Our laboratory studies how people move when a machine carries heavy things for them. We need a full-body hydraulic lifting exoskeleton: a person wears it, it takes up a load in front of the body and passes the weight to the floor. The wearer steers; he does not carry. We build it for our own trials, about 200 hours a year each, indoors on level floors and between the rails of a treadmill. Our staff must be able to fit it to another wearer, and open any joint, with hand tools.

It runs from a floor unit that we already have: oil at 18 MPa, up to 15 L/min, through two 3/8 in flat-face couplings (ISO 16028), and 24 V DC, 120 W. If oil or current fails, or if wearer or helper presses a stop, the load must stay held and the wearer must stay standing.

We have a university workshop with lathes, mills, printers, welding and an electronics bench. Outside firms supply castings, mouldings, sheet work, gears, composites, sewing, grinding and coatings.

| Need | Target or limit |
|---|---|
| Payload | 60 kg in two hands |
| Load's reach ahead of the machine's shoulder joint, trunk upright | 700 mm |
| Load's height, trunk upright | 700 to 1,200 mm |
| Worn mass | at most 60 kg |
| Width over waist, legs and feet, standing | at most 680 mm |
| Hip joint heights to fit | 940 to 1,010 mm |
| Walking speed of the joints, both legs at once | hip 100°/s, knee 130°/s |
| Closing gaps | finger clearance to ISO 13854 |
| Volume | 5 a year |
| Parts and work | at most €150,000 each |

## Design

**What 60 kg asks of a body**

Each hand carries 30 kg, or 294 N. With the longest legs the machine's shoulder stands 1,434 mm high, so reaching a load at 700 mm takes an arm of at least 734, even straight down. I make the upper arm 300 and the forearm 530 to the tip. The load hangs 50 short of the tip, at 780.

For the legs I take machine and payload together as 130 kg. The ankle stops at 25°, so a balanced load line passes at most 457.5 × sin 25° + 98 = 291 mm behind the knee, at the rear edge of the tread.

**Where the weight goes**

| Choice | Taken | Rejected, and why |
|---|---|---|
| Load path | Two arms from a back frame, then waist, legs, soles | Sleeves strapped to the wearer's arms: the load would hang at his wrists |
| Leg frame | One link outboard of each leg | Links on both sides: two covered inner links of 107 need 214, and only 146 lies between the foot plates. Moving the legs apart, with 20 clearance, makes the feet 700 wide |
| Joint drive | Cylinder on a 50 mm crank | Vane motor: 440 N·m at 18 MPa needs 24 cm³ per radian, about 70 across and 49 wide before its end covers, and it leaks under a held load |
| Sideways arm joints | Brakes | Four more cylinders: more mass, and more oil, when the powered joints at full speed already ask for more than 15 L/min |
| Structure | Milled aluminium | Welded aluminium: weaker at the welds, and the bearing seats need milling anyway |

**One cylinder for eight joints**

Hip, knee, shoulder and elbow are powered. A 25 mm bore pushes 18 × 491 = 8.8 kN, and every lift is a push. I count on 7.95, with a tenth lost. The lever shortens toward the ends of travel, so the ends decide:

| Joint | Asked, N·m | Given, N·m |
|---|---|---|
| Shoulder, arm level | 294 × 0.78 + about 25 for the arm = 254 | 7.95 kN × 35.2 mm = 280 |
| Shoulder, 20° back, forearm level | 294 × 0.415 + about 10 = 132 | × 18.6 mm = 148 |
| Elbow, nearly straight | 294 × 0.48 + 8 = 149 | × 29.5 mm = 235 |
| Hip, one leg, full reach | 589 × 0.40 = 236 | × 31.1 mm = 247 at −15° |
| Knee, deep squat on two legs | 638 × 0.291 = 186 | × 25.2 mm = 200 at 110° |

A 20 mm bore pushes 5.7 kN and, with the same loss, gives the shoulder 179 N·m: too little. With 25 everywhere, one barrel serves all eight joints and only the elbow's rod is shorter. That serves the price.

Hip and knee turn on pairs of taper roller bearings of 32 kN static each, which share the 8.8 kN push. The shoulder's crank overhangs its bearings. The cylinder puts at most 8.84 × 79.5/46 = 15 kN on the nearer one, and a load held out to the side about 4 more, against 54. With the load at the very tip, the upper arm's 35 mm journal sees 294 × 0.721 = 212 N·m, or 50 MPa, and 90 in its fillet; 7075-T6 bears about 160 in fatigue.

**Joints that the wearer moves**

The hip rolls outward freely. Inward roll, and yaw both ways, begin only above the preload of nitrogen springs. On one leg the trunk wants to drop inward; I estimate 160 N·m, and 210 at a footfall; the roll spring resists with 3,600 N × 62 mm = 223. That is only 6% more, so footfalls must be measured, and a stronger spring fitted if they ask it. Coil springs centre the ankle.

Arm spread and arm turn each have a clamp that springs shut with 6 kN and oil opens. Two faces at friction 0.3 hold 3.6 kN: 226 N·m at the spread's 62.9 mm radius and 148 at the turn's 41. I estimate that the payload asks at most 183 and 114. A brake under load wants half as much again, so both clamps must pull 1.5 × 183 / (0.6 × 0.0629) = 7,300 N, and may grow.

**Pieces and processes for five a year**

| Pieces | Material | Process, and what it asks |
|---|---|---|
| Beams, links, forks, yokes | 7075-T6 | Milled; cutter radii in inside corners, bearing seats in line |
| Side and thigh plates | 7075-T6 | Laser blank, then milled |
| Bearing tubes, shoulder and upper arm shafts | 7075-T6 | Turned; the upper arm shaft's collar then milled |
| Barrels | 7075-T6 | Milled, honed, hard anodised |
| Piston rods; pins | 42CrMo4 | Turned; rods ground and chromed |
| Glands | Phosphor bronze | Turned |
| Index plates | 42CrMo4 | Laser cut, then drilled |
| Back plate | 6061-T6 | Laser cut, then drilled |
| Covers and liners | PA12 | Powder printed; 2.5 mm walls |
| Tether pipes | S355 | Bent |
| Treads; straps | NBR; webbing | Cut flat |

The printed pieces have 47 different shapes. Moulds for all of them could not be paid back at five sets a year, so the price decides for printing.

Bearings, seals, servo and holding valves, gas springs, brake cylinders, grippers, force sensors and the computer are bought.

**Oil, wires and a safe stop**

The manifold is also a cross member of the back frame. Supply and return run through each barrel to the next, so two hoses cross the hip and the elbow, and none the knee. Two thin brake hoses join the pair at the shoulder. Clips hold the looms on both sides of hip, knee and elbow. The tether's steel pipes are clamped to the waist beam, which takes a pull on the tether.

Holding valves close without current and lock the cylinders. The arm brakes spring shut, and a check valve keeps each jaw closed. One stop button is on the pack and one on the left hip. After a stop the legs stay live for 0.8 s, to land a swinging foot.

**Fitting a wearer, building and service**

Thigh and shank each have a rib-and-groove splice with a row of screw holes: 415 to 465 mm in steps of 25, and 407.5 to 457.5 in steps of 12.5. The knee cylinder's anchor moves with the thigh, so its leverage stays.

Assembly starts with the back frame, hung by its lifting eye. Hip blocks, thighs, shanks and feet follow, then pack and leg covers, arms and harness. Cylinders are built aside. For service the covers unscrew, except the glued shoulder drums, and the cylinder pins come out after one clip each.

**Check against the brief**

| Target | Verdict |
|---|---|
| 60 kg payload | Not shown yet with the trunk upright: the torques tabled suffice, but at hip and knee by under 8%, on estimated losses and mass. The pressure at their barrels must be measured, and the cranks lengthened if it falls short, with the cylinders' stroke and anchors to match, as under 1 mm of stroke is spare. Missed at full reach with the trunk leaned 60° and the hips fully folded. A load test must follow |
| 700 mm reach | Met: about 780 |
| 700 to 1,200 mm height | Missed at the bottom: in front of the belly, 490 ahead of the shoulder, the load comes down to 724 with the shortest legs and 824 with the longest. For lower loads the wearer must squat; that the load then clears his thighs, and his weight stays over the soles, is still to be shown. 1,200 is met. An arm 100 longer would reach 700, but at full stretch ask 589 × 0.50 = 295 N·m of one hip, which gives 247. May he squat, trunk upright? If not, or if it fails, the arm must grow and the computer hold it to today's 780 |
| 60 kg worn | Missed: estimated 68 to 69 kg, to be weighed. The milled beams and links must lose 9 kg and what the oil store, battery and stronger clamps add; whether they can spare so much is open, and their strength is to be worked out anew |
| 680 mm width | Met: 612, over the feet |
| Hip heights 940 to 1,010 | Missed at the top by 8.5: the wearer stands 26 above the floor, so hips measured from his soles ask 966 to 1,036, and the legs give 927.5 to 1,027.5. The shank's splice needs one more step of 12.5, and the sums for the longest legs must follow |
| Walking speeds | Sized for 120 and 150°/s; both legs then take 13.9 L/min. To be tested under load |
| Floor unit | Couplings match: the block at the tether's end has two 3/8 in flat-face ones to ISO 16028, since others of that size need not mate. Valves, computer, lamps and boards take up to 4.9 of 5 A, before relays and the battery's charging: the valve coils must be held at a lower current, and the total measured |
| Held after a stop or failure | To be tested, first with nobody inside. Missed if oil or current fails in mid-step, when nothing lands the foot: the back needs a battery and an oil store for 0.8 s. The store must give 13.9 / 60 × 0.8 = 0.19 L before it sags below the 18 × 236 / 247 = 17.2 MPa that one hip needs at full reach, so its vessel must be some thirty times larger, unless the load is drawn in before he walks |
| ISO 13854 | To be measured: 25 mm expected between thigh and calf covers; other gaps to be surveyed |
| Hand tools | Met for refitting; opening every joint is to be tried, as the dowels at shoulder and elbow fork fit tightly |
| 200 hours a year | To be tested |
| 5 a year | Met: no moulds or dies |
| €150,000 | Not costed; served by the common barrel and printed covers |

These weak spots remain, and whatever is to be worked out or measured in them stays open:

- The extra mass rests on the floor, but the wearer still has to steer it sideways. If he falls, it falls with him, so he must walk on an overhead line that runs out as he squats or leans, and locks at once when he drops; its anchorage, the line, the lifting eye and the shoulder beam are to be worked out for the catch.
- All eight joints at full speed would need 20 L/min, so the arms slow down while the legs walk fast.
- With the trunk leaned 60° at full reach the payload asks 294 × 0.827 = 243 N·m of each hip, more than the 200 at the end of its fold. One leg alone would bear twice that. The load must be drawn in first, so the computer must limit the reach as the trunk leans, and more tightly on one leg; how far is to be worked out.
- The arms can reach the wearer's chest. Hard stops there would also prevent carrying close to the body, so the computer keeps 150 mm clear and a separate monitor cuts the arms at 100. Their stopping distance, taken as 50, is to be measured before anyone wears the machine.
- The hip width is fixed; belt and cuffs take up the difference.

The model that follows has none of these changes yet. All of them hold up its release, and so does the answer about squatting.

design.py (build123d, millimetres) builds the pieces and their assembly, and ends with product, the parts list, where each made piece names the folder of its shop programs. Part 1 of 5:

FILE: design.py
"""Full-body hydraulic lifting exoskeleton. The wearer faces +x. In a limb's own frame the link hangs along -z and +y is outboard of the left limb."""
import functools
from contextlib import contextmanager
from math import acos, atan2, cos, degrees, dist, pi, radians, sin, tan
from types import SimpleNamespace as Sizes

from build123d import *


# ---- skeleton
THIGH, SHANK, ANKLE_Z, LEG_Y = 440, 420, 105, 230
ROLL_Y, YAW_X = 110, -225  # hip roll and yaw axes
SHOULDER, SHOULDER_Y, ARM_AHEAD = (-378, 406), 290, 40  # pitch axis from the hip; the arm hangs ahead of it
UPPER_ARM, FOREARM = 300, 530
POSE = dict(hip=10, knee=23, shoulder=60, spread=9, turn=-22, elbow=49)
RANGE = dict(hip=(-15, 95), knee=(0, 110), shoulder=(-20, 90), spread=(0, 40), turn=(-30, 30), elbow=(5, 110))  # any further in, the forearm would lie in the wearer's side
HIP_IN, HIP_OUT, HIP_YAW, TOES_UP, TOES_DOWN, ANKLE_ROLL, ANKLE_YAW = 10, 20, 15, 25, 33, 10, 10
SHANK_LEAN = POSE["knee"] - POSE["hip"]
HIP_Z = ANKLE_Z + SHANK * cos(radians(SHANK_LEAN)) + THIGH * cos(radians(POSE["hip"]))

# ---- every pivot is a tongue in a fork; half widths
TONGUE, BOSS, GAP, CHEEK, SLOT = 14, 17, 18, 29, 9.5
BIG = Sizes(pin=25, ring=32, outer=47, seat=46.98, lip=42, cup=11.5, hub=31, circle=27, nut=20, nut_high=10, nut_flats=30, seal=38)  # taper roller bearing 32005 X, 32 kN static: hip, knee, spread
SMALL = Sizes(pin=20, ring=27, outer=42, seat=41.98, lip=37, cup=12, hub=28, circle=24.5, nut=16, nut_high=8, nut_flats=24, seal=33)  # taper roller bearing 32004 X, 27 kN static: ankle, elbow
WIDE = Sizes(pin=50, ring=58, outer=72, seat=71.98, lip=66, cup=12)
SEAT_FLOOR, TAPER_WIDE, PIN_HEAD, PIN_HOLLOW = 19.5, 15, 4, 62  # each pair stands back to back, its load centres 62 apart
CONE_FACE = SEAT_FLOOR + TAPER_WIDE
PIN_PLAY, LEAD, HUB_SCREWS, RETAINER, RETAINER_WALL = 0.02, 0.5, (90, 210, 330), 7, 1.2
PIVOT_SEAL, LEAD_NOTCH = Sizes(cord=1.5, room=1.25), Sizes(wide=8, high=9, lead=6, at=24, thick=3.5)  # a greased O-ring closes each bearing toward the tongue, and a grommet the notch of the encoder's lead
CUP_HIGH, CUP_FLOOR, MAGNET_Z = 25, 19, 45.5  # the magnet stands 4 clear of the steel pin and 1.3 under the sensor: about 55 mT
ENCODER_D, ENCODER_SCREW, PCB = 40, 15.5, 1.6
SWIVEL_D, SWIVEL_SEAT, SWIVEL_HALF, SWIVEL_GAP, SWIVEL_CHEEK = 16, 18, 28, 29.1, 40  # passive pivots in flanged bushes
SPRING = Sizes(d=16, wire=2.5, coils=7, fitted=34, free=42)  # centres the ankle's roll
ANKLE_SPRING = Sizes(d=22, wire=2.4, coils=10, fitted=64, free=92, seat=6)
YAW_SPRING = Sizes(d=10, wire=1.6, coils=6, fitted=20, free=21)
ROLL_SPRING_ARM, ANKLE_SPRING_ARM, YAW_ARM, SPRING_SEAT = 19.5, 46, 22, 2.5
# Nitrogen springs stand fully out with the leg straight, so a hip leaves the middle only above their preload.
ROLL_GAS = Sizes(d=32, rod=16, case=43, stroke=13, arm=62, newtons=3600)  # 223 N m against rolling in: one leg bears 160 with the payload, and 210 at a footfall
YAW_GAS = dict(front=Sizes(d=25, rod=15, case=40, stroke=10, arm=24, newtons=3200),  # 77 N m against swinging in: one leg asks up to 58 with the payload
               rear=Sizes(d=19, rod=11, case=37, stroke=7, arm=-16, newtons=1400))  # 22 N m, so that the wearer can turn his leg out
BUTTON = Sizes(d=14, high=3, crown=25, stem=6)  # hardened, under each rod

# ---- cylinders, 18 MPa: 8.8 kN push, 6.8 kN pull; z runs from the base eye toward the rod
PRESSURE, LEVER, EYE, ROD_D, ROD_END, EYE_R = 18, 50, 12, 12, 50, 15
BORE, STROKE, GLAND_THREAD, CLOSED = 25, 90, 28, dict(long=231.5, short=213)  # the elbow has the short rod
BORE_FLOOR, PISTON, GLAND, SEAL_DEEP, SEAL_WIDE = 20, 18, 24, 1.65, 2.5
GLAND_SEAL, GLAND_THROAT, WIPER = 4, 17, 5  # a static O-ring, squeezed 16%; the bore through which the rod seal snaps in; the depth of the lip wiper
PISTON_SEAL, GUIDE_BAND, ROD_SEAL = Sizes(at=(9,), d=17.5, wide=3.2), Sizes(at=(4.75, 13.25), d=21.9, wide=2.5), Sizes(at=(10.5,), d=18, wide=5)  # grooves to ISO 7425-1, ISO 10766 and ISO 5597
GLAND_DEEP, STOP_COLLAR = 12, dict(long=7.5, short=8)  # the piston meets the floor, and its collar the gland, 1 degree past each range of the leg and 3 past the arm's: no link or cover takes the oil's push
BASE_EYE, BEVEL, RIB_START, RIB, VALVE_FACE, VALVE_Z, GALLERY_X, PORT_X, PORT_Y = 12.5, 6, 10, 36, 44, 92, 21, 28, 10
VALVE_PORTS, VALVE_SCREWS, VALVE_PIN, HOLDING_BLOCK = 6.1, (13.1, 11.9), (12, 4.8), 16  # valve face to ISO 10372 size 01; its pin lies beside the pressure port, on +y
PORT, PORT_DEEP = (8, 1), 10  # hose ports M8 x 1 to ISO 6149-1
PORT_CONE, PORT_NECK = Sizes(d=9.1, deep=1.6, angle=12), (6.4, 2)  # their seat for the O-ring 6.1 x 1.6, which lies on the stud's neck and is squeezed 26%
G14, G38 = (13.16, 1.337), (16.66, 1.337)  # pipe threads G1/4 and G3/8 to ISO 228
HIP_ANCHOR, KNEE_ANCHOR, ELBOW_ANCHOR, SHOULDER_ANCHOR = (24, -275), (-24, -165), (-55, -250), (-378, 127)
HIP_CRANK, KNEE_CRANK, ELBOW_CRANK, SHOULDER_CRANK = 125, -40, -37, 38  # degrees forward of straight down
STOP_R, STOP_ANGLE, SPACER_D, BUMPER_D = 46, 11, 20, 26  # the padded spacer cushions the hip's last degree
SPIGOT_D, SPIGOT = 14, 4  # the spacer's spigots keep the thigh's two plates in line

# ---- links
# Thigh and shank are each set to the wearer at a splice: a rib lies in a groove, and screws go through the chosen holes of a row. steps: shorter and longer than drawn
SPLICE = Sizes(wide=16, deep=4, play=0.05, clear=0.5)
THIGH_FIT = Sizes(x=2, screws=(-300, -325), pitch=25, steps=(-1, 0, 1), top=-292, cheeks=-388)  # 415 to 465; the knee cylinder's anchor pin moves by as many holes
SHANK_FIT = Sizes(x=0, screws=(-285, -335), pitch=12.5, steps=(-1, 0, 1, 2, 3), top=-237, cheeks=-358.5)  # 407.5 to 457.5
KNEE_BRIDGE, KNEE_WEB, KNEE_HORN = Sizes(rear=5, under=-408, step=-393), (21.2, -449), (24, -16, 5)  # a bridge and a front web tie the fork's cheeks at the bearings; the shank's horn meets the web if the cylinder is out
THIGH_FIXINGS = dict(upper=[(0, -103), (0, -204)], lower=[(29, -346), (36, -384)])
SHANK_FIXINGS = dict(front=[(8, -85), (8, -215)], rear=[(-29, -312), (-6, -368)])
WAIST_FIXINGS = dict(front=[(-58, 0), (-122, 0)], rear=[(-171, 8), (-171, -16)])
JOINT_BOARD, BOARD_SCREW, BOARD_GAP, LEG_BOARD_Z, THIGH_BOARD_X, ARM_BOARD = (64, 34), 27, 4, -153, 10, (-4, 8, -150)
JOINT_PLUGS, ENCODER_PLUG = dict(bus_in=19, encoder=11.4, valve=3.8, sensors=-3.8, hand=-11.4, bus_out=-19), (0, -8)
BACK_CLIPS, WAIST_CLIP, THIGH_CLIPS, SHANK_CLIPS = [(74, 152), (100, 334)], (-58, 20), [(15.5, -80), (-15.5, -354)], [(-15, -90), (-15, -200), (15, -200)]
FORK_CLIP, FOREARM_CLIP, CLIP_FLOOR, CLIP_HIGH = 80, (-4, -73), 1.2, 5.6
HIP_ARM_HALF, HIP_BLOCK_HALF, ROLL_FLOOR, WAIST_TOP, TAIL_LAND = 28, 24, 36, 96, 12
RISERS, RISER_TURN, RISER_PORTS = (-186, -156), 25, (10, 50)
TREAD, FOOT_TOP, ROLL_Z, YAW_BLOCK_TOP, GIMBAL_FLOOR, SPRING_SHELF = 6, 18, 40, 54, 83, 64
SKID_X, YAW_PLAY, CELL_DEEP = 18, 0.1, 7  # the sole cells' buttons stand 1 proud
SHOE_Y, SHOE_HALF, HEEL_X, TOE_X = -105, 52, -55, 240
SOLE_PLATE, SOLE_DOWELS, SOLE_PAD = 5, [(152, -32), (152, 32)], (134, -27)  # from the shoe's middle line
CELL_ROWS, CELL_HALF = (-20, 105, 192), 36  # the insole lies inside the cells, so no tread can tip the plate
SOLE_CELLS, TRAY_FIXINGS, HEEL_FIXINGS = [(x, k * CELL_HALF) for x in CELL_ROWS for k in (-1, 1)], [(-80, -28), (-80, 56), (62, 56)], [(-38, -20), (-38, 20)]
LEAD_WAY, LEAD_FORKS = [(165, 0), (40, 0), (8, 57), (-30, 62), (-60, 73)], [(16, 0), (12, 30), (78, 0), (78, 0), (165, 0), (165, 0)]  # each cell's lead leaves toward its fork
YOKE_HALF, YOKE_FLOOR, YOKE_SEAT, YOKE_LIP, YOKE_END, TURN_STOP, STOP_PIN_DEEP = 28, 36, 62, 66, 103, 33, 10.5
TURN_D, TURN_SEAT, TURN_FILLET, COLLAR, COLLAR_HALF = 35, 39, 3, 18, 25  # 212 N m at full reach is 50 MPa in the journal and 90 in its fillet
INDEX = Sizes(thick=5, front=41, rear=54, half=32, screws=[(-15, -23), (-15, 23)], dowels=[(20, -22), (20, 22)])  # steel plate under the yoke
# Spread and turn each have a clamp that its springs shut and the oil opens. Its stud passes an arc slot in a plate, which it squeezes with 6 kN between two linings (friction 0.3), at any angle.
BRAKE = Sizes(d=32, long=45, stud=10, out=21, thread=15.5, lift=0.4, lining=26, shoe=7, flats=3, port=4.5, nipple=14)
TURN_BRAKE, TURN_TAB = 41, 7
SPREAD_BRAKE, SECTOR, SECTOR_WALL = (-19, -60), 5, Sizes(rear=-46, front=-19, low=-56)  # 226 N m; the payload asks 22 when carried and 183 at most
BRAKE_VALVES = Sizes(half=(32, 28), thick=18, screw=25, outlet=12)  # one block on the manifold's front
READER_SCREWS = [(-8, -10), (8, -10)]
FORK_TOP, FORK_FLOOR, FORK_SCREWS, FORK_DOWELS = 100, 76, (14, 8), [(0, -14), (0, 14)]
DOWEL_ZONE = 0.02  # the position tolerance of the dowel holes at elbow and shoulder
FORK_BRIDGE, FORK_WEB = (30, 38), (-19.5, -9)  # a bridge over the tongue and a web behind it tie the cheeks at the bearings
DISC_SPRING, FRICTION_RING, THRUST_WASHER, WASHER, ARM_BUSH = 1.6, 1, 1.5, 3, 15  # 1.6 kN on the ring gives 11 N m, which steadies the empty forearm while its brake is open
WRIST, HAND_X, SENSOR_HIGH, SENSOR_CIRCLE, BAR_FLANGE = 304, -14, 24, 25, 12  # load bar flange: four M6 on a 50 circle
GRIPPER_LONG, GRIPPER_OUT, GRIPPER_STROKE, HOOK = 76, 32, 50, 20
GRIP_Z, GRIP_SENSOR, GRIP_SCREW, GRIP_DROP, GRIP_AT, GRIP_HALF = -286, 16, 11, 22, (52, 62), 50
FOREARM_FIXINGS, SLEEVE_FIXINGS, CAP_FIXINGS, HOUSING_FIXINGS = [(2, -250), (-20, -228)], (-138, -180), [(12, -72), (12, -88)], (-15, 15)
CAP_SCREW_Z = -(YOKE_SEAT + YOKE_LIP) / 2

# ---- back frame, from the hip axis
RAM_Y = 120
FRAME_IN, FRAME_OUT, BACK_X, BACK_PLATE = RAM_Y + GAP, RAM_Y + CHEEK, YAW_X + SWIVEL_CHEEK, 5
SHAFT_END, SHAFT_BORE, SHAFT_CIRCLE, TUBE_D, TUBE_END, TUBE_FLANGE, TUBE_CIRCLE = 230, 20, 17, 82, 215, 8, 48
SHAFT_SEAL = Sizes(d=55, wide=7, track=8)  # a lip seal to DIN 3760 outside each bearing, on a steel ring
SHAFT_SCREWS, SHAFT_DOWELS, BLOCK_FLANGE, BLOCK_REAR = (60, 120, 240, 300), (0, 180), 12, -72
WAIST_DOWELS = [(-250, 74), (-202, 74)]
WAIST_BOLTS = [(x, z + k * 12) for x, z in WAIST_DOWELS for k in (-1, 1)]
POST = Sizes(d=10, sunk=6, long=22.5)  # carries an encoder's magnet, clear of all steel
BEAM_BOLTS, FRAME_SPACERS, EYE_AT = [(-247, 428), (-247, 452)], [(-408, 190), (-408, 320)], (-247, 492)
MANIFOLD_X, MANIFOLD_REAR, MANIFOLD_FRONT, PRESSURE_Z, RETURN_Z, MANIFOLD_BOLTS = -263, 20, 15, 168, 128, [(-272, 146), (-254, 146)]
MANIFOLD_Z, MANIFOLD_FACE = (PRESSURE_Z + RETURN_Z) / 2, MANIFOLD_X + 10
TETHER_Y, LEG_PORT_Y, ARM_PORT_Y, DUMP_Y = 18, 48, 72, 116
CAVITY = Sizes(relief=14, step=27, land=12.5, deep=37)  # the dump cartridge's seal passes the cross hole in the relief, whose drill point leads it into a reamed land
BACK_BOLTS = [(y, z) for y in (-40, 40) for z in (62, 86, 440)] + [(0, 466)]
COMPUTER_Z, COMPUTER_SCREWS, POWER_BOARD, POWER_Z, POWER_SCREWS, BACK_BOARD = 370, (56, 28), (100, 124), 254, (45, 57), (76, 262)
POWER_PLUGS = dict(leg=(28, -55), arm=(27, 55), dump=(42, -7), lamp=(42, 22), grip=(42, 8), tether=(0, -53), computer=(0, 46), stop=(42, -22))
CLAMP = Sizes(face=YAW_X - SWIVEL_CHEEK, z=30, half=8, foot=10, bolts=47, screws=33, cap=14, jaw=17, cable=7.5)  # takes a pull on the tether into the waist beam
TETHER_PLUG = (-40, 480, 20)  # on the floor, where the floor unit's extension begins
PACK_FIXINGS = dict(top=[(-305, 432), (-448, 422)], middle=[(-305, 372), (-438, 290)], bottom=[(-308, 178), (-420, 150)], collar=[(-272, 440), (-250, 310)], flank=[(-262, 202), (-212, 135)])

# ---- covers: corners lie one edge radius inside the skin, in layers of (y, [(x, z), ...])
WALL, SEAM, LEG_EDGE, LINER_Y, PRINT_TILT = 2.5, 0.2, 7, -43, 45
THIGH_UPPER = [((-43, 30), [(60, -84), (93, -158), (116, -262), (113, -335), (-42, -225), (-48, -124), (-45, -62)]),
               ((43,), [(50, -86), (80, -170), (103, -275), (102, -327), (-41, -224), (-47, -124), (-44, -63)]),
               ((50,), [(-25, -100), (25, -110), (70, -265), (-20, -195)])]
THIGH_LOWER = [((-43, 28), [(-72, -108), (-115, -173), (-136, -225), (-118, -268), (-64, -356), (40, -412), (72, -410), (86, -363), (57, -330)]),
               ((43,), [(-72, -118), (-105, -178), (-130, -228), (40, -410), (66, -408), (79, -364), (52, -333)]),
               ((50,), [(-108, -232), (-110, -276), (-63, -355), (40, -362)])]  # it stays 25 clear of the calf's cover at the knee's stop, as ISO 13854 asks for a finger
SHANK_FRONT = [((-43, 14), [(44, -38), (70, -121), (91, -252), (69, -276), (12, -256), (-14, -211), (-22, -110), (-22, -38)]),
               ((43,), [(22, -38), (46, -118), (60, -236), (42, -265), (12, -256), (-14, -211), (-22, -110), (-22, -38)])]
SHANK_REAR = [((-43, 25), [(-45, -156), (-67, -180), (-123, -272), (-91, -392), (-77, -402), (17, -383), (58, -321), (43, -304)]),
              ((43,), [(-45, -157), (-116, -272), (-85, -389), (-74, -399), (14, -381), (45, -323), (35, -306)]),
              ((50,), [(-66, -181), (-100, -268), (-65, -365), (0, -335)])]
VALVE_NOTCH, SHIN_GROOVE = (-26, 24), 2
CREASE, KNEE_CREASE, SLEEVE_CREASES, SLEEVE_NOTCH = 1, [(-4, -370), (28, -404)], (-14, 14), (10, -180)  # shallow lines on the front of the lower thigh cover and of the arm's sleeve
APRON_SCREWS, APRON_SHARE, THIGH_POST = (-32, 22), 0.66, (66, -342)  # the heads that show on the thigh covers: two across the front facet, at that share of its length, and one in the flank
SHIN_GROOVES, CALF_BUMPER = [(50, -66), (54, -84), (52, -116), (64, -232)], (0.15, 10)  # the bumper's place along the calf's lower facet, and its y
KNEE_GUARD = Sizes(radius=46, top=22, half=34, roll=20, groove=3)
KNEE_ARM = [((40, 52), [(-22, -42), (8, -42), (-7, -195), (-17, -195)]), ((58,), [(-14, -42), (0, -42), (-10, -185), (-14, -185)])]
WAIST = [((-40, 42), [(52, 38), (-118, 44), (-268, 38), (-210, -36), (-61, -25), (28, -17), (49, -4)]),
         ((-40, 14), [(-342, 10), (-320, -54)]), ((46,), [(-60, 26), (-240, 22), (-225, -22), (-60, -12)])]
WAIST_SPLIT, WAIST_OPEN = -140, -290
SHOULDER_HOUSING = [((-47, 12), [(2, 62), (-12, 76), (-52, 78), (-92, 28), (-101, -28), (-74, -60), (2, -60)]), ((26,), [(2, 50), (-55, 52), (-82, 10), (-84, -25), (-70, -54), (2, -54)])]
SHOULDER_CAP = [((-22, 22), [(40, 36), (58, 33)]), ((-38, 38), [(40, 16), (62, 14), (62, -70), (40, -84)]), ((-28, 28), [(40, -94), (58, -88)])]
CAP_MOUTH = [(26, -98.5), (26, -95), (32, -93), (40.5, -70), (40.5, 17), (26, 35), (26, 38), (24, 40.5), (-24, 40.5), (-42.5, 17), (-42.5, -86), (-30, -98.5)]  # (y, z): inside, the rim's lip and the crease's ridge end in a land
SHOULDER_SIDE = [((-30, 18), [(-34, 33), (24, 33)]), ((36,), [(-34, 12), (24, 12), (24, -62), (-34, -55)]), ((-30, 26), [(24, -88), (-26, -84)])]
UPPER_SLEEVE = [((-27, 27), [(34, -100), (-43, -100)]), ((-29, 29), [(34, -135), (-43, -168)]), ((-8, 8), [(-49, -100), (-49, -168)]), ((-12, 12), [(42, -100), (42, -135)]), ((-21, 21), [(22, -210), (-22, -210)])]
FOREARM_COVER = [((-19, 19), [(10, -50), (-90, -50)]), ((-10, 10), [(15, -50)]), ((-37, 37), [(12, -320), (-90, -320)]), ((-24, 24), [(19, -320)])]
PACK_ROWS = [(35, -425, 110), (95, -473, 158), (150, -494, 176), (215, -505, 180), (280, -510, 180), (345, -510, 180), (415, -506, 180)]  # z, rear x, half width
PACK_Y, PACK_EDGE, PACK_SPLIT, PACK_SEAM, COLLAR_SEAM = 180, 30, -287, 205, 282
PACK_TOP = [((-40, 150), [(-476, 380), (-476, 415), (-230, 415), (-230, 380)]), ((146,), [(-462, 465), (-230, 462)]), ((116,), [(-440, 528)]), ((92,), [(-412, 558), (-230, 568)]), ((-10,), [(-456, 488), (-230, 485)])]
PACK_COLLAR = [((-20, 168), [(-310, 260), (-224, 260), (-226, 387), (-202, 460), (-310, 460)]), ((-5, 152), [(-189, 496), (-310, 496)]), ((106,), [(-196, 586), (-310, 583)])]
PACK_FLANK = [((100, 168), [(-310, 98), (-114, 98), (-114, 128), (-310, 286)]), ((100, 168), [(-310, 98), (-224, 98), (-224, 310), (-310, 310)])]
LOUVRES = [(-350, 480, 56), (-378, 510, 80), (-404, 556, 104)]  # rear end, height, length
LAMP_AT, LAMP, LAMP_PAD, LAMP_LEAD, LAMP_SCREWS = (-302, 240), (176, 52), 2, -66, [(x, z) for x in (-56, -4, 56) for z in (-16, 16)]
GLANDS_IN, GLAND_WAY, GLANDS_OUT = [(8, -44, 94), (8, -24, 94)], (1, 0, 2), [(-22, 51, 68), (-66, 51, 56)]
GLAND_HOLE = 15  # a hose's finished end passes
PACK_EXIT, STOP_BUTTON, STOP_SEAT = (-385, 34), (-70, 310), (-512, -506)
HIP_STOP, HIP_STOP_SEAT = (-90, 4), (57, 52)  # the wearer's own stop button, on the left hip
RELEASE, RELEASE_SEAT = (165, 113), (-101, -106)  # a knob on each flank's tip lets that shoulder down

# ---- harness: centre lines as (u, v, bend radius)
SHOULDER_STRAP = Sizes(line=[(-179, 430), (-179, 567, 75), (-29, 567, 75), (67, 400.7, 125), (92.5, 200, 150), (92.5, 104, 3), (101, 104, 3), (101, 149.6, 100), (86, 268)], thick=2, wide=36)
SHOULDER_PAD = Sizes(line=[(-174, 480), (-174, 562, 70), (-31.9, 562, 70), (62.2, 399, 120), (84.1, 226.4)], thick=8, wide=64)
# each end of these turns round the bar of its buckle's ladder lock, and leaves a tail to pull
BELT_HALF = [(103, 60), (110, 8, 4.5), (97, 8, 4.5), (97, 150, 52), (-178.5, 150, 70)]
CUFF_HALF = [(53, -203), (8, -209, 4.5), (8, -196, 4.5), (78, -196, 55), (78, -51.5, 42)]
INSTEP_HALF, TOE_HALF = ([(-48, top + 7), (-8, top + 13, 4.5), (-8, top, 4.5), (-56.5, top, 30), (-56.5, TREAD + 1.5, 4.5)] for top in (100, 74))
BELT = Sizes(line=BELT_HALF + [(u, -v, *r) for u, v, *r in BELT_HALF[::-1]], thick=3, wide=50)
CUFF, INSTEP_STRAP, TOE_STRAP = (Sizes(line=half + [(-u, *rest) for u, *rest in half[::-1]], thick=3, wide=wide) for half, wide in ((CUFF_HALF, 50), (INSTEP_HALF, 50), (TOE_HALF, 38)))
STRAP_Y, STRAP_Z, BELT_Z, BELT_SCREW, CUFF_Z, CUFF_SCREW, CUFF_BLOCK, INSTEP_X, TOE_STRAP_X = 80, (450, 469), 132, 60, -340, 14, (21, 10), 120, 178
INSTEP_LEAN = Sizes(low=14, high=68, back=56)  # the instep strap runs back under the arch, and so draws the heel down into its cup
EYELET, STRAP_WASHER = 8, 3  # each strap's screw clamps a stepped washer, not the webbing
PITCH = {2.5: 0.45, 3: 0.5, 4: 0.7, 5: 0.8, 6: 1, 8: 1.25, 10: 1.5, 12: 1.75}

X, Y, Z = Vector(1, 0, 0), Vector(0, 1, 0), Vector(0, 0, 1)
CUT, KEEP = Mode.SUBTRACT, Mode.INTERSECT
STANDING = (Align.CENTER, Align.CENTER, Align.MIN)


def polar(radius, angle, centre=(0, 0)):
    return centre[0] + radius * cos(radians(angle)), centre[1] + radius * sin(radians(angle))


def crank(angle):
    """The crank pin, (x, z) from its joint."""
    return polar(LEVER, angle - 90)


def rocker_floor(face, half, angle):
    """How far from the axis a floor lies whose edge stops a rocking face at that angle."""
    return (face + half * sin(radians(angle))) / cos(radians(angle))


BARREL_END = BORE_FLOOR + PISTON + STROKE + GLAND
CHAMBERS = (BORE_FLOOR + 3, BARREL_END - GLAND - 3)
THIGH_SPACER = polar(STOP_R, -90 - STOP_ANGLE)
YAW_FLOOR = rocker_floor(TONGUE, SWIVEL_HALF, HIP_YAW)
ROLL_GAS_BASE = HIP_BLOCK_HALF + BUTTON.high + ROLL_GAS.stroke + ROLL_GAS.case
YAW_GAS_BASE = {name: TONGUE + BUTTON.high + gas.stroke + gas.case for name, gas in YAW_GAS.items()}
COLLAR_TOP = -YOKE_END - INDEX.thick - FRICTION_RING
SECTOR_X = -CHEEK - FRICTION_RING
TURN_BRAKE_Z = COLLAR_TOP - TURN_TAB
GIMBAL_UNDER = ROLL_Z + rocker_floor(YAW_BLOCK_TOP - ROLL_Z, CHEEK, ANKLE_ROLL)
EAR_Z = SPRING_SHELF - 2 * ANKLE_SPRING.seat + ANKLE_SPRING.fitted - ANKLE_Z
BAR_LONG = FOREARM - WRIST - SENSOR_HIGH


# ---- sketches
def outline(*corners):
    """A polygon; a third number rounds that corner."""
    with BuildSketch() as s:
        with BuildLine():
            Polyline(*[c[:2] for c in corners], close=True)
        make_face()
        for c in corners:
            if len(c) > 2:
                fillet(s.vertices().sort_by_distance((*c[:2], 0))[0], c[2])
    return s.sketch


def box(u0, u1, v0, v1, radius=0):
    with BuildSketch() as s:
        with Locations(((u0 + u1) / 2, (v0 + v1) / 2)):
            Rectangle(abs(u1 - u0), abs(v1 - v0))
        if radius:
            fillet(s.vertices(), radius)
    return s.sketch


def discs(d, *centres):
    with BuildSketch() as s:
        with Locations(*(centres or [(0, 0)])):
            Circle(d / 2)
    return s.sketch


def hexagon(flats):
    with BuildSketch() as s:
        RegularPolygon(flats / 2, 6, major_radius=False)
    return s.sketch


def lobes(*circles):
    """The outline that a belt takes round circles (u, v, radius), listed anticlockwise."""
    pairs = list(zip(circles, circles[1:] + circles[:1]))
    normals = [degrees(atan2(b[1] - a[1], b[0] - a[0]) - acos((a[2] - b[2]) / dist(a[:2], b[:2]))) for a, b in pairs]
    with BuildSketch() as s:
        with BuildLine():
            for k, (a, b) in enumerate(pairs):
                sweep_angle = (normals[k] - normals[k - 1]) % 360
                ThreePointArc(*[polar(a[2], normals[k - 1] + sweep_angle * f, a) for f in (0, 0.5, 1)])
                Line(polar(a[2], normals[k], a), polar(b[2], normals[k], b))
        make_face()
    return s.sketch


def blend(radius, *sketches):
    """Sketches joined, with the cutter's radius in their inside corners."""
    with BuildSketch() as s:
        for sketch in sketches:
            add(sketch)
        face = s.faces()[0]
        inside = [v for v in s.vertices() if sum(face.is_inside(polar(0.3, a + 1, (v.X, v.Y))) for a in range(0, 360, 10)) > 19]
        if inside:
            fillet(inside, radius)
    return s.sketch


def arc_slot(radius, middle, half_angle, pin):
    """A slot a little wider than a stop pin, which ends its swing at half_angle each way."""
    wide = pin + 0.6
    half_angle -= degrees((wide - pin) / 2 / radius)
    with BuildSketch() as s:
        SlotArc(Edge.make_three_point_arc(*[polar(radius, middle + k * half_angle) for k in (-1, 0, 1)]), wide)
    return s.sketch


def band(strap):
    """The edge view of a strap."""
    points = [Vector(*p[:2]) for p in strap.line]
    ways = [(b - a).normalized() for a, b in zip(points, points[1:])]
    edges = {1: [], -1: []}
    for given, point, before, after in zip(strap.line, points, ways[:1] + ways, ways + ways[-1:]):
        mitre = Z.cross(before + after) / (1 + before.dot(after)) * strap.thick / 2
        hand = 1 if before.cross(after).Z > 0 else -1
        for k, edge in edges.items():
            corner = point + mitre * k
            edge.append((corner.X, corner.Y, *[r - k * hand * strap.thick / 2 for r in given[2:]]))
    return outline(*edges[-1], *edges[1][::-1])


# ---- features, added to the part that is being built
def along_x(sketch, a, b, mode=Mode.ADD):
    """Extrudes a sketch in (y, z)."""
    extrude(Plane.YZ.offset(a) * sketch, b - a, dir=X, mode=mode)


def along_y(sketch, a, b, mode=Mode.ADD):
    """Extrudes a sketch in (x, z)."""
    extrude(Plane.XZ.offset(-a) * sketch, b - a, dir=Y, mode=mode)


def along_z(sketch, a, b, mode=Mode.ADD):
    """Extrudes a sketch in (x, y)."""
    extrude(Plane.XY.offset(a) * sketch, b - a, dir=Z, mode=mode)


def turned(*profile):
    """Revolves a profile in (radius, z)."""
    revolve(Plane.XZ * outline(*profile), Axis.Z)


def holes(mouths, way, d, depth, lead=0):
    with Locations(*[Plane(tuple(at), z_dir=way) for at in mouths]):
        Cylinder(d / 2, depth, align=STANDING, mode=CUT)
        if lead:
            Cone(d / 2 + lead, d / 2, lead, align=STANDING, mode=CUT)


def tapped(mouths, way, d, depth, pitch=None):
    """Blind threads; the tap drill runs on three pitches."""
    pitch = pitch or PITCH[d]
    holes(mouths, way, d, depth)
    holes(mouths, way, round(d - pitch + 0.001, 1), depth + 3 * pitch)


def port_form():
    """The ring's cone and the 45 degree lead into the thread, as (radius, depth)."""
    throat = PORT_CONE.d / 2 - PORT_CONE.deep * tan(radians(PORT_CONE.angle))
    return [(PORT_CONE.d / 2, 0), (throat, PORT_CONE.deep), (PORT[0] / 2, PORT_CONE.deep + throat - PORT[0] / 2)]


def hose_ports(mouths, way):
    tapped(mouths, way, PORT[0], PORT_DEEP, PORT[1])
    for (wide, top), (narrow, bottom) in zip(port_form(), port_form()[1:]):
        with Locations(*[Plane(Vector(at) + way * top, z_dir=way) for at in mouths]):
            Cone(wide, narrow, bottom - top, align=STANDING, mode=CUT)


def seat(centre, way, d, half):
    """A through bore with a lead-in at each end."""
    for k in (1, -1):
        holes([Vector(centre) - way * k * half], way * k, d, 2 * half, LEAD)


def on_y(y, points):
    return [(x, y, z) for x, z in points]


def on_z(z, points):
    return [(x, y, z) for x, y in points]


def cup_seat(size, z, k):
    """A bearing's cup is pressed in from outside, against a lip."""
    holes([(0, k * CHEEK, z)], Y * -k, size.seat, CHEEK - SEAT_FLOOR, LEAD)
    holes([(0, k * CHEEK, z)], Y * -k, size.lip, CHEEK - GAP)


def fork_bore(size, z=0):
    """Both bearing seats of a fork, in line, and the screws round them."""
    for k in (-1, 1):
        cup_seat(size, z, k)
    holes(on_y(-CHEEK, [polar(size.circle, a, (0, z)) for a in HUB_SCREWS]), Y, 3, 2 * CHEEK)


def tongue_bore(size, z=0):
    """The bosses that the inner rings clamp, and the pin's hole."""
    along_y(discs(size.ring - 1, (0, z)), -BOSS, BOSS)
    seat((0, 0, z), Y, size.pin, BOSS)


def crank_eye(angle):
    """The hole for a rod end's pin, in a crank at that angle."""
    seat(on_y(0, [crank(angle)])[0], Y, EYE, TONGUE)


def pod(layers, radius):
    """A faceted body with all edges rounded."""
    with BuildPart() as p:
        ConvexPolyhedron([(x, y, z) for ys, corners in layers for y in ys for x, z in corners])
        offset(amount=radius)
    return p.part


def shell(layers, radius):
    add(pod(layers, radius))
    add(pod(layers, radius - WALL), mode=CUT)


def on_end(part):
    """A long piece, as it stands in the printer."""
    with BuildPart() as p:
        add(part, rotation=(0, PRINT_TILT, 0))
    return p.part


def other_hand(part):
    with BuildPart() as p:
        add(part)
        mirror(about=Plane.XZ, mode=Mode.REPLACE)
    return p.part


# ---- leg covers: a blue cover outside and a red liner inside, screwed together through the link
@functools.cache
def thigh_upper_skin():
    with BuildPart() as p:
        along_y(outline((46, -80), (80, -162), (104, -230), (124, -268), (140, -80)), VALVE_NOTCH[0] - 4, VALVE_NOTCH[0])  # a rib behind the notch's edge
        add(pod(THIGH_UPPER, LEG_EDGE - 1), mode=KEEP)
        with BuildPart():
            shell(THIGH_UPPER, LEG_EDGE)
        along_y(outline((-80, -158), (140, -340), (140, -400), (-80, -400)), -60, 70, CUT)
        along_y(outline((-70, -40), (58, -40), (50, -100), (-30, -100), (-30, -220), (-70, -220)), LINER_Y - SEAM, 36, CUT)
        along_x(box(*VALVE_NOTCH, -220, -40, 6), 30, 140, CUT)  # the hip valve and its hoses stand in this notch
        along_y(outline((46, -60), (140, -60), (140, -206), (62, -200, 12)), 0, 70, CUT)
    return p.part


@functools.cache
def thigh_lower_skin():
    with BuildPart() as p:
        add(pod(THIGH_LOWER, LEG_EDGE))
        along_x(lobes(*[(*end, 1.2) for end in KNEE_CREASE]), 60, 120, CUT)
        add(pod(THIGH_LOWER, LEG_EDGE - CREASE))
        add(pod(THIGH_LOWER, LEG_EDGE - WALL), mode=CUT)
        along_y(outline((-67, -85), (-78, -159, 60), (-67, -242, 20), (22, -311, 20), (60, -326), (140, -326), (140, -85)), -60, 70, CUT)
        along_y(discs(96, (0, -THIGH)), -60, 70, CUT)
        along_y(box(-80, 60, -440, -352), LINER_Y - SEAM, 36, CUT)
        along_y(box(-7, 2, -400, -388), 30, 47.5, CUT)  # the wall ends in a land at the knee's hub
    return p.part


@functools.cache
def shank_front_skin():
    with BuildPart() as hollow:
        add(pod(SHANK_FRONT, LEG_EDGE - WALL))
        for x, z in SHIN_GROOVES:
            along_y(box(x - 4, 120, z - 4, z + 4), LINER_Y + 1, 70, CUT)  # a rib behind each groove
        add(pod(SHANK_FRONT, LEG_EDGE - WALL - SHIN_GROOVE))
    with BuildPart() as p:
        add(pod(SHANK_FRONT, LEG_EDGE))
        for x, z in SHIN_GROOVES:
            along_y(box(x, 120, z - 2, z + 2), LINER_Y + 3, 70, CUT)
        add(pod(SHANK_FRONT, LEG_EDGE - SHIN_GROOVE))
        add(hollow.part, mode=CUT)
        along_y(box(-60, 27, -320, 0), LINER_Y - SEAM, 41, CUT)
        along_y(box(-14, 14, -36, 0, 2), -60, 70, CUT)  # the knee's hub
    return p.part


@functools.cache
def shank_rear_skin():
    with BuildPart() as p:
        shell(SHANK_REAR, LEG_EDGE)
        along_y(outline((-40, -125), (-53, -178, 40), (-53, -239, 25), (-1, -286, 25), (46, -299), (120, -299), (120, -125)), -60, 70, CUT)
        along_y(outline((18, -402), (33, -337, 8), (80, -322), (80, -402)), -60, 70, CUT)
        along_y(discs(86, (0, -SHANK)), -60, 70, CUT)
        along_y(box(-74, 60, -430, -345), LINER_Y - SEAM, 36, CUT)
        along_y(box(16, 40, -390, -345), 30, 46, CUT)  # the wall ends in a land over the instep
    return p.part


@functools.cache
def waist_skin():
    with BuildPart() as p:
        shell(WAIST, 10)
        along_y(lobes((0, 0, 37), (4, -60, 42)), -60, 70, CUT)
        along_z(box(-12, 90, -21, 21, 8), -60, 70, CUT)  # crank and hoses
        along_z(outline((WAIST_OPEN, LINER_Y - SEAM), (44, LINER_Y - SEAM), (44, 36), (-245, 36), (WAIST_OPEN, 24)), -80, -12, CUT)  # the rim follows the flank, and keeps the wall's thickness
        along_x(box(-39, 39, -80, 30, 5), 0, 90, CUT)  # the thigh swings up into this
        along_y(box(WAIST_OPEN, WAIST_SPLIT, -80, 45) + box(WAIST_OPEN, -266, 0, 60), -60, -30, CUT)  # the hip block comes in here
    return p.part


def cover(skin, layers, edge, fixings, face):
    """What lies outboard of the liner, with bosses for inserts that stand on the link's face."""
    with BuildPart() as p:
        along_y(discs(12, *fixings), face, 70)
        add(pod(layers, edge - 1), mode=KEEP)
        add(skin)
        split(bisect_by=Plane.ZX.offset(LINER_Y + SEAM))
        holes(on_y(face, fixings), Y, 5, 11)
    return p.part


def liner(skin, fixings, face):
    with BuildPart() as p:
        add(skin)
        split(bisect_by=Plane.ZX.offset(LINER_Y - SEAM), keep=Keep.BOTTOM)
        along_y(discs(13, *fixings), LINER_Y - 6, -face)
        holes(on_y(-face, fixings), -Y, 4.5, 40)
        holes(on_y(-face - 5, fixings), -Y, 8.5, 40)
    return p.part


def apron():
    """On the skin of the upper thigh cover's front, between its two screws: z points out, and x outboard."""
    high, low = (Vector(at) for at in on_y(0, THIGH_UPPER[0][1][2:4]))
    normal = (low - high).cross(Y).normalized()
    return Plane(high + (low - high) * APRON_SHARE + normal * LEG_EDGE, x_dir=Y, z_dir=normal)


@functools.cache
def make_upper_thigh_cover_left():
    with BuildPart() as p:
        add(cover(thigh_upper_skin(), THIGH_UPPER, LEG_EDGE, THIGH_FIXINGS["upper"], CHEEK))
        holes([apron().origin + Y * y for y in APRON_SCREWS], -apron().z_dir, 3.8, WALL)
    return p.part


@functools.cache
def make_lower_thigh_cover_left():
    with BuildPart() as p:
        add(cover(thigh_lower_skin(), THIGH_LOWER, LEG_EDGE, THIGH_FIXINGS["lower"], TONGUE))
        along_y(discs(11, THIGH_POST), -LINER_Y, LEG_EDGE - LINER_Y - 1)
        holes(on_y(-LINER_Y, [THIGH_POST]), Y, 3.8, 5)
        holes(on_y(5 - LINER_Y, [THIGH_POST]), Y, 7.5, 10)
    return on_end(p.part)


@functools.cache
def make_front_shank_cover_left():
    return cover(shank_front_skin(), SHANK_FRONT, LEG_EDGE, SHANK_FIXINGS["front"], TONGUE)


@functools.cache
def make_rear_shank_cover_left():
    return cover(shank_rear_skin(), SHANK_REAR, LEG_EDGE, SHANK_FIXINGS["rear"], TONGUE)


@functools.cache
def make_upper_thigh_liner_left():
    with BuildPart() as p:
        add(liner(thigh_upper_skin(), THIGH_FIXINGS["upper"], CHEEK))
        extrude(apron().offset(-WALL - 0.02) * box(LINER_Y - 3, APRON_SCREWS[1] + 5, -4, 4), -12)  # a bar behind the cover's tip takes its screws
        holes([apron().origin + Y * y for y in APRON_SCREWS], -apron().z_dir, 2.8, 15)
    return p.part


@functools.cache
def make_lower_thigh_liner_left():
    wide, high = (half + 0.5 for half in CUFF_BLOCK)
    with BuildPart() as p:
        add(liner(thigh_lower_skin(), THIGH_FIXINGS["lower"], TONGUE))
        along_y(discs(9, THIGH_POST), LINER_Y - 6, -LINER_Y)
        holes(on_y(-LINER_Y, [THIGH_POST]), -Y, 2.8, 11)
        along_y(box(-wide, wide, CUFF_Z - high, CUFF_Z + THIGH_FIT.pitch + high, 6), -60, -CHEEK, CUT)  # the cuff's block, at either height
    return on_end(p.part)


@functools.cache
def make_front_shank_liner_left():
    return liner(shank_front_skin(), SHANK_FIXINGS["front"], TONGUE)


@functools.cache
def make_rear_shank_liner_left():
    return liner(shank_rear_skin(), SHANK_FIXINGS["rear"], TONGUE)


@functools.cache
def waist_front():
    """The waist cover is longer than the printer, so it has a seam"""
    with BuildPart() as p:
        add(cover(waist_skin(), WAIST, 10, WAIST_FIXINGS["front"], TONGUE))
        split(bisect_by=Plane.YZ.offset(WAIST_SPLIT + SEAM))
    return p.part


def make_waist_cover_left():
    with BuildPart() as p:
        add(waist_front())
        along_y(discs(40, HIP_STOP), *HIP_STOP_SEAT[::-1])  # seat of the stop button, 22.3 to IEC 60947-5
        along_y(discs(22.3, HIP_STOP), 40, 70, CUT)
    return p.part


@functools.cache
def make_waist_tail_left():
    with BuildPart() as p:
        add(cover(waist_skin(), WAIST, 10, WAIST_FIXINGS["rear"], TONGUE))
        split(bisect_by=Plane.YZ.offset(WAIST_SPLIT - SEAM), keep=Keep.BOTTOM)
        along_z(box(RISERS[0] - 9, RISERS[1] + 9, -70, 9, 8) + box(RISERS[0] - 30, RISERS[1], -70, -20, 8), 30, 70, CUT)
    return p.part


@functools.cache
def make_waist_liner_left():
    with BuildPart() as p:
        add(liner(waist_skin(), WAIST_FIXINGS["front"], TONGUE))
        split(bisect_by=Plane.YZ.offset(WAIST_SPLIT + SEAM))
    return p.part


@functools.cache
def make_heel_tray_left():
    with BuildPart() as p:
        along_z(box(-98, 80, -46, 76, 14), FOOT_TOP, 90)
        along_x(outline((-50, 0), (80, 0), (80, 50), (62, 50, 10), (-20, 84, 10), (-50, 84)), -100, 90, KEEP)
        along_y(outline((-100, 0), (90, 0), (90, 52), (-30, 52, 20), (-80, 86), (-100, 86)), -50, 80, KEEP)
        along_z(box(-93, 75, -42, 71, 10), FOOT_TOP + 3, 100, CUT)
        along_z(box(-48, 48, -39, 39, 8), 0, 30, CUT)
        holes(on_z(FOOT_TOP, TRAY_FIXINGS), Z, 4.5, 3)
        along_z(box(-68, -28, -42, -24, 3), FOOT_TOP, FOOT_TOP + 3, CUT)  # leads of the sole's load cells
    return p.part


@functools.cache
def make_knee_cap_left():
    """The ring round the knee's encoder, on an arm that runs down the shank cover."""
    face = -LINER_Y + LEG_EDGE
    with BuildPart() as p:
        shell(KNEE_ARM, 8)
        split(bisect_by=Plane.ZX.offset(face))
        revolve(outline((33, face), (45, face), (45, 67, 7), (33, 67, 2)), Axis.Y)
    return p.part


def make_knee_guard():
    """The bright roll across the front of the knee: it keeps fingers out of the fork."""
    top = SHANK_FRONT[0][1][0][1] + LEG_EDGE
    with BuildPart() as p:
        along_y((discs(2 * KNEE_GUARD.radius) & box(BIG.hub + 3, 60, top, KNEE_GUARD.top)) + box(28, 43, top, top + 10), -KNEE_GUARD.half, KNEE_GUARD.half)
        for k in (-1, 1):
            revolve(box(KNEE_GUARD.radius - KNEE_GUARD.groove, 60, k * KNEE_GUARD.roll, k * (KNEE_GUARD.roll + KNEE_GUARD.groove)), Axis.Y, mode=CUT)
    return p.part


def make_ankle_ring():
    with BuildPart() as p:
        turned((21, 0), (28.4, 0), (28.4, -10), (39, -10), (39, 7, 6), (28.4, 7), (28.4, 3), (21, 3))
        holes(on_z(0, [polar(SMALL.circle, a) for a in HUB_SCREWS]), Z, 3.4, 3)
    return p.part


def make_heel_cup():
    with BuildPart() as p:
        along_z(box(HEEL_X, 100, -SHOE_HALF + 2, SHOE_HALF - 2, 36), 0, 55)
        along_z(box(HEEL_X + 4, 104, -SHOE_HALF + 6, SHOE_HALF - 6, 32), 3, 55, CUT)
        along_y(outline((-60, 0), (-26, 0), (-26, 8), (10, 8), (-5, 55, 15), (-60, 55)), -60, 60, KEEP)
        holes(on_z(0, HEEL_FIXINGS), Z, 4.5, 3)
    return p.part


# ---- arm covers
@functools.cache
def make_shoulder_housing_left():
    flange_y = SHAFT_END - SHOULDER_Y + BLOCK_FLANGE / 2
    way = Vector(GLAND_WAY).normalized()
    with BuildPart() as p:
        along_x(discs(13, *[(flange_y, z) for z in HOUSING_FIXINGS]), -130, BLOCK_REAR)
        add(pod(SHOULDER_HOUSING, 24), mode=KEEP)
        with BuildPart():
            shell(SHOULDER_HOUSING, 25)
        with Locations(*[Plane(at, z_dir=-way) for at in GLANDS_IN], *[Plane(at, z_dir=-Y) for at in GLANDS_OUT]):
            Cylinder(GLAND_HOLE / 2 + 3, 12, align=STANDING)
        along_y(box(-49, 60, -120, 53, 6), -56, 70, CUT)
        along_y(lobes((-ARM_AHEAD, 0, 54), (60, -20, 74)), -90, -63, CUT)
        along_y(box(-49, 60, -120, 53, 6), -90, -50, CUT)
        holes(GLANDS_IN, -way, GLAND_HOLE, 16)
        holes(GLANDS_OUT, -Y, GLAND_HOLE, 20)
        holes([(BLOCK_REAR, flange_y, z) for z in HOUSING_FIXINGS], -X, 4.5, 4)
        holes([(BLOCK_REAR - 4, flange_y, z) for z in HOUSING_FIXINGS], -X, 8.5, 60)
    return p.part


@functools.cache
def make_shoulder_cap_left():
    fixings = CAP_FIXINGS
    with BuildPart() as p:
        add(pod(SHOULDER_SIDE, 13))
        split(bisect_by=Plane.ZX.offset(-22))
        add(pod(SHOULDER_CAP, 9))
        revolve(outline((67, 0), (67, 27), (69, 27), (74, 25), (74, 20), (72, 19), (72, 0)), Axis.X)  # round boss over the encoder
        add(pod(SHOULDER_CAP, 9 - WALL), mode=CUT)
        add(pod(SHOULDER_SIDE, 13 - WALL), mode=CUT)
        along_x(outline(*CAP_MOUTH), 28, 40, CUT)
        along_y(box(-60, 34, -130, 70), -60, 26, CUT)
        along_y(box(20, 60, -80, BIG.hub + 2), -60, BIG.hub + 2, CUT)
        along_z(box(-31, 31, -60, 30), -130, -60, CUT)
        along_z(turn_track(BRAKE.lining + 4), -130, BRAKE.shoe + 4 - YOKE_END, CUT)  # the brake's shoe passes here
        along_y(discs(13, *fixings), YOKE_HALF, 38)
        along_y(discs(13, fixings[0]), YOKE_HALF, 45)
        holes(on_y(YOKE_HALF, fixings), Y, 4.5, 4)
        holes(on_y(YOKE_HALF + 4, fixings), Y, 8.5, 30)
        along_x(discs(13, (0, CAP_SCREW_Z)), CHEEK, 70)
        holes([(CHEEK, 0, CAP_SCREW_Z)], X, 4.5, 4)
        holes([(CHEEK + 4, 0, CAP_SCREW_Z)], X, 8.5, 45)
    return p.part


def make_shoulder_drum():
    """A sleeve on the shoulder's bearing tube."""
    with BuildPart() as p:
        turned((TUBE_D / 2 + 0.1, 0), (63, 0, 2), (63, 32, 5), (56, 32), (56, 29.5), (60.5, 29.5, 2.5), (60.5, 3), (TUBE_D / 2 + 2.6, 3), (TUBE_D / 2 + 2.6, 14), (TUBE_D / 2 + 0.1, 14))
        along_z(arc_slot(52, 0, 7, 12), 0, 3, CUT)  # the arm's loom and brake hoses
    return p.part

def make_upper_arm_sleeve():
    fixings = [(0, z) for z in SLEEVE_FIXINGS]
    with BuildPart() as p:
        along_y(discs(13, *fixings), -50, 50)
        add(pod(UPPER_SLEEVE, 11), mode=KEEP)
        along_y(box(-20, 20, -220, -100), -20, 20, CUT)
        with BuildPart():
            add(pod(UPPER_SLEEVE, 12))
            for y in SLEEVE_CREASES:
                along_x(box(y - 1.2, y + 1.2, -220, -142), 0, 70, CUT)
            add(pod(UPPER_SLEEVE, 12 - CREASE))
            add(pod(UPPER_SLEEVE, 12 - WALL), mode=CUT)
        along_x(box(-SLEEVE_NOTCH[0], SLEEVE_NOTCH[0], -220, SLEEVE_NOTCH[1], 4), 0, 70, CUT)
        along_y(box(-70, 70, FORK_TOP - UPPER_ARM + 1, COLLAR_TOP), -60, 60, KEEP)
        holes([(-TURN_BRAKE, 0, TURN_BRAKE_Z - BRAKE.long - BRAKE.port)], -X, 10, 30)  # the brake's hose
        for k in (-1, 1):
            holes(on_y(k * 20, fixings), Y * k, 4.5, 4)
            holes(on_y(k * 24, fixings), Y * k, 8.5, 30)
    return p.part


@functools.cache
def make_forearm_cover_left():
    with BuildPart() as p:
        along_y(discs(12, *FOREARM_FIXINGS), CHEEK, 50)
        add(pod(FOREARM_COVER, 6), mode=KEEP)
        with BuildPart():
            shell(FOREARM_COVER, 7)
        along_y(outline((40, -62), (-26, -66, 6), (-24, -150, 60), (-46, -200, 30), (-78, -232, 12), (-76, -272, 20), (-30, -WRIST + 2, 20), (40, -WRIST + 2)), -60, 60, KEEP)
        along_y(box(-100, HAND_X + 20, -330, GRIP_Z + 20, 8), -60, -26, CUT)  # the grip's sensor
        holes(on_y(CHEEK, FOREARM_FIXINGS), Y, 4.5, 4)
        holes(on_y(CHEEK + 4, FOREARM_FIXINGS), Y, 8, 30)
    return p.part


# ---- backpack covers, in pieces that fit the printer
@functools.cache
def pack_body(inset):
    with BuildPart() as p:
        for k, (z, rear, half) in enumerate(PACK_ROWS):
            lean = 1.4 if k < 2 else 1
            with BuildSketch(Plane.XY.offset(z + inset * ((k == 0) - (k == len(PACK_ROWS) - 1)))):
                add(box(rear + inset * lean, -200 - inset, inset * lean - half, half - inset * lean, PACK_EDGE - inset))
        loft()
    return p.part


def pack_cover(name, outer, middle, inner):
    """A shell with bosses that stand on the side plate."""
    with BuildPart() as p:
        along_y(discs(14, *PACK_FIXINGS[name]), FRAME_OUT, PACK_Y + 5)
        add(middle, mode=KEEP)
        with BuildPart():
            add(outer)
            add(inner, mode=CUT)
        holes(on_y(FRAME_OUT, PACK_FIXINGS[name]), Y, 4.5, 4)
        holes(on_y(FRAME_OUT + 4, PACK_FIXINGS[name]), Y, 8.5, 40)
        split(bisect_by=Plane.ZX.offset(SEAM))
    return p.part


def lamp_pad():
    screws = [(LAMP_AT[0] + x, LAMP_AT[1] + z) for x, z in LAMP_SCREWS]
    along_y(Pos(*LAMP_AT) * box(-74, 74, -23, 23, 14), PACK_Y - 7, PACK_Y + LAMP_PAD)
    holes(on_y(PACK_Y + LAMP_PAD, screws), -Y, 2.3, 10)
    holes([(LAMP_AT[0] + LAMP_LEAD, PACK_Y + LAMP_PAD, LAMP_AT[1])], -Y, 7, 10)


@functools.cache
def make_pack_top_left():
    with BuildPart() as p:
        add(pack_cover("top", *[pod(PACK_TOP, PACK_EDGE - k) for k in (0, 1, WALL)]))
        along_y(outline((-540, SHOULDER[1] + SEAM), (PACK_SPLIT - SEAM, SHOULDER[1] + SEAM), (PACK_SPLIT - SEAM, 545), (-304, 550), (-304, 620), (-540, 620)), 0, 200, KEEP)
        along_y(discs(114, SHOULDER), 150, 200, CUT)
        for x, z, long in LOUVRES:
            along_y(outline((x, z), (x + long, z + 2), (x + long - 4, z + 8), (x + 6, z + 4)), 112, 200, CUT)
        along_z(Pos(*PACK_EXIT) * box(-26, 26, -50, 22, 10), 480, 620, CUT)
    return p.part


@functools.cache
def make_pack_middle_left():
    with BuildPart() as p:
        add(pack_cover("middle", *[pack_body(k) for k in (0, 1, WALL)]))
        lamp_pad()
        along_y(box(-540, PACK_SPLIT - SEAM, PACK_SEAM + 1.5, SHOULDER[1] - SEAM), 0, 200, KEEP)
        along_y(discs(114, SHOULDER), 150, 200, CUT)
    return p.part


def make_pack_middle_right():
    with BuildPart() as p:
        add(other_hand(make_pack_middle_left()))
        along_x(discs(44, STOP_BUTTON), *STOP_SEAT)  # seat of the stop button, 22.3 to IEC 60947-5
        along_x(discs(22.3, STOP_BUTTON), -520, -495, CUT)
    return p.part


@functools.cache
def make_pack_bottom_left():
    with BuildPart() as p:
        add(pack_cover("bottom", *[pack_body(k) for k in (0, 1, WALL)]))
        along_y(box(-540, PACK_SPLIT - SEAM, 0, PACK_SEAM - 1.5), 0, 200, KEEP)
        along_y(outline((-280, 124), (-462, 112, 8), (-430, 66, 8), (-280, 60)), 100, 200, CUT)  # the leg's hoses leave here
        along_z(box(-385, -270, -50, 50, 12), 20, 60, CUT)  # tether
    return p.part


@functools.cache
def make_pack_collar_left():
    with BuildPart() as p:
        add(pack_cover("collar", *[pod(PACK_COLLAR, 12 - k) for k in (0, 1, WALL)]))
        along_y(outline((PACK_SPLIT + SEAM, COLLAR_SEAM + SEAM), (-150, COLLAR_SEAM + SEAM), (-150, 620), (-276, 620), (-276, 550), (PACK_SPLIT + SEAM, 545)), 0, 200, KEEP)
        along_x(outline((-20, 250), (150, 250), (122, 486, 25), (-20, 486)), -240, -150, CUT)  # arch round the back pad
        along_z(box(EYE_AT[0] - 20, EYE_AT[0] + 20, -32, 32, 8), 480, 620, CUT)
    return p.part


@functools.cache
def make_pack_flank_left():
    def body(inset):
        return pod(PACK_FLANK[:1], 12 - inset) + pod(PACK_FLANK[1:], 12 - inset)

    with BuildPart() as p:
        add(pack_cover("flank", *[body(k) for k in (0, 1, WALL)]))
        lamp_pad()
        along_y(outline((PACK_SPLIT + SEAM, 190), (-240, 190, 8), (-228, 70), (-80, 70), (-80, COLLAR_SEAM - SEAM), (PACK_SPLIT + SEAM, COLLAR_SEAM - SEAM)), FRAME_OUT, 200, KEEP)
        along_y(box(-250, -162, 60, 126, 10), 140, 200, CUT)  # the risers swing into this as the leg spreads
        along_x(discs(20, RELEASE), *RELEASE_SEAT[::-1])
        holes([(RELEASE_SEAT[0], *RELEASE)], -X, 10.3, 8)
    return p.part


# ---- the right-hand covers
def make_upper_thigh_cover_right():
    return other_hand(make_upper_thigh_cover_left())


def make_lower_thigh_cover_right():
    return other_hand(make_lower_thigh_cover_left())


def make_front_shank_cover_right():
    return other_hand(make_front_shank_cover_left())


def make_rear_shank_cover_right():
    return other_hand(make_rear_shank_cover_left())


def make_upper_thigh_liner_right():
    return other_hand(make_upper_thigh_liner_left())


def make_lower_thigh_liner_right():
    return other_hand(make_lower_thigh_liner_left())


def make_front_shank_liner_right():
    return other_hand(make_front_shank_liner_left())


def make_rear_shank_liner_right():
    return other_hand(make_rear_shank_liner_left())


def make_waist_cover_right():
    return other_hand(waist_front())


def make_waist_tail_right():
    return other_hand(make_waist_tail_left())


def make_waist_liner_right():
    return other_hand(make_waist_liner_left())


def make_knee_cap_right():
    return other_hand(make_knee_cap_left())


def make_heel_tray_right():
    return other_hand(make_heel_tray_left())


def make_shoulder_housing_right():
    return other_hand(make_shoulder_housing_left())


def make_shoulder_cap_right():
    return other_hand(make_shoulder_cap_left())


def make_forearm_cover_right():
    return other_hand(make_forearm_cover_left())


def make_pack_top_right():
    return other_hand(make_pack_top_left())


def make_pack_bottom_right():
    return other_hand(make_pack_bottom_left())


def make_pack_collar_right():
    return other_hand(make_pack_collar_left())


def make_pack_flank_right():
    return other_hand(make_pack_flank_left())


# ---- pivots
def pivot_pin(size):
    """Clamps both cones and their preload rings to the tongue. Its head takes the aluminium post of the encoder's magnet."""
    r, t, head, shoulder, top = (size.pin - PIN_PLAY) / 2, size.nut / 2, size.ring / 2 - 1, 1 - CONE_FACE, CONE_FACE + PIN_HEAD
    end = -CONE_FACE - size.nut_high - 2
    with BuildPart() as p:
        turned((0, end), (t - 1.2, end), (t, end + 1.2), (t, shoulder - 3), (t - 1.2, shoulder - 3), (t - 1.2, shoulder), (r - LEAD, shoulder), (r, shoulder + LEAD),
               (r, CONE_FACE), (head, CONE_FACE), (head, top), (0, top))
        holes([(0, 0, top)], -Z, POST.d, top + POST.long - MAGNET_Z)
        holes([(0, 0, end)], Z, size.nut / 2 + 2, PIN_HOLLOW)
        for k in (-1, 1):
            along_z(box(k * (head - 3), k * 20, -20, 20), CONE_FACE + 1, top, CUT)  # spanner flats
    return p.part


def make_pivot_pin_25():
    return pivot_pin(BIG)


def make_pivot_pin_20():
    return pivot_pin(SMALL)


def preload_ring(size):
    """Faced at assembly to set the pair's preload; its rim presses the O-ring onto the cup's ground back face, inside the seat's lip."""
    bore, rim, nose, high = size.pin / 2 + 0.05, size.lip / 2 - 0.3, size.ring / 2 - 0.5, SEAT_FLOOR - BOSS
    with BuildPart() as p:
        turned((bore, 0), (rim, 0), (rim, high - PIVOT_SEAL.room), (nose, high - PIVOT_SEAL.room), (nose, high), (bore, high))
    return p.part


def make_preload_ring_25():
    return preload_ring(BIG)


def make_preload_ring_20():
    return preload_ring(SMALL)


def encoder_cup(size):
    """Centred on the bearing's cup, it holds the encoder board over the magnet."""
    room = size.outer / 2 + 0.05
    with BuildPart() as p:
        turned((room, 0), (size.hub, 0), (size.hub, CUP_HIGH - LEAD), (size.hub - LEAD, CUP_HIGH), (ENCODER_D / 2 + 0.5, CUP_HIGH), (ENCODER_D / 2 + 0.5, CUP_FLOOR), (12, CUP_FLOOR), (12, CUP_FLOOR - 5), (room, CUP_FLOOR - 5))
        holes(on_z(0, [polar(size.circle, a) for a in HUB_SCREWS]), Z, 3.4, CUP_HIGH)
        holes([(k * ENCODER_SCREW, 0, CUP_FLOOR) for k in (-1, 1)], -Z, 2.5, 5)
        along_z(box(-LEAD_NOTCH.wide / 2, LEAD_NOTCH.wide / 2, -40, -15), 0, LEAD_NOTCH.high, CUT)
    return p.part


def make_encoder_cup_62():
    return encoder_cup(BIG)


def make_encoder_cup_56():
    return encoder_cup(SMALL)
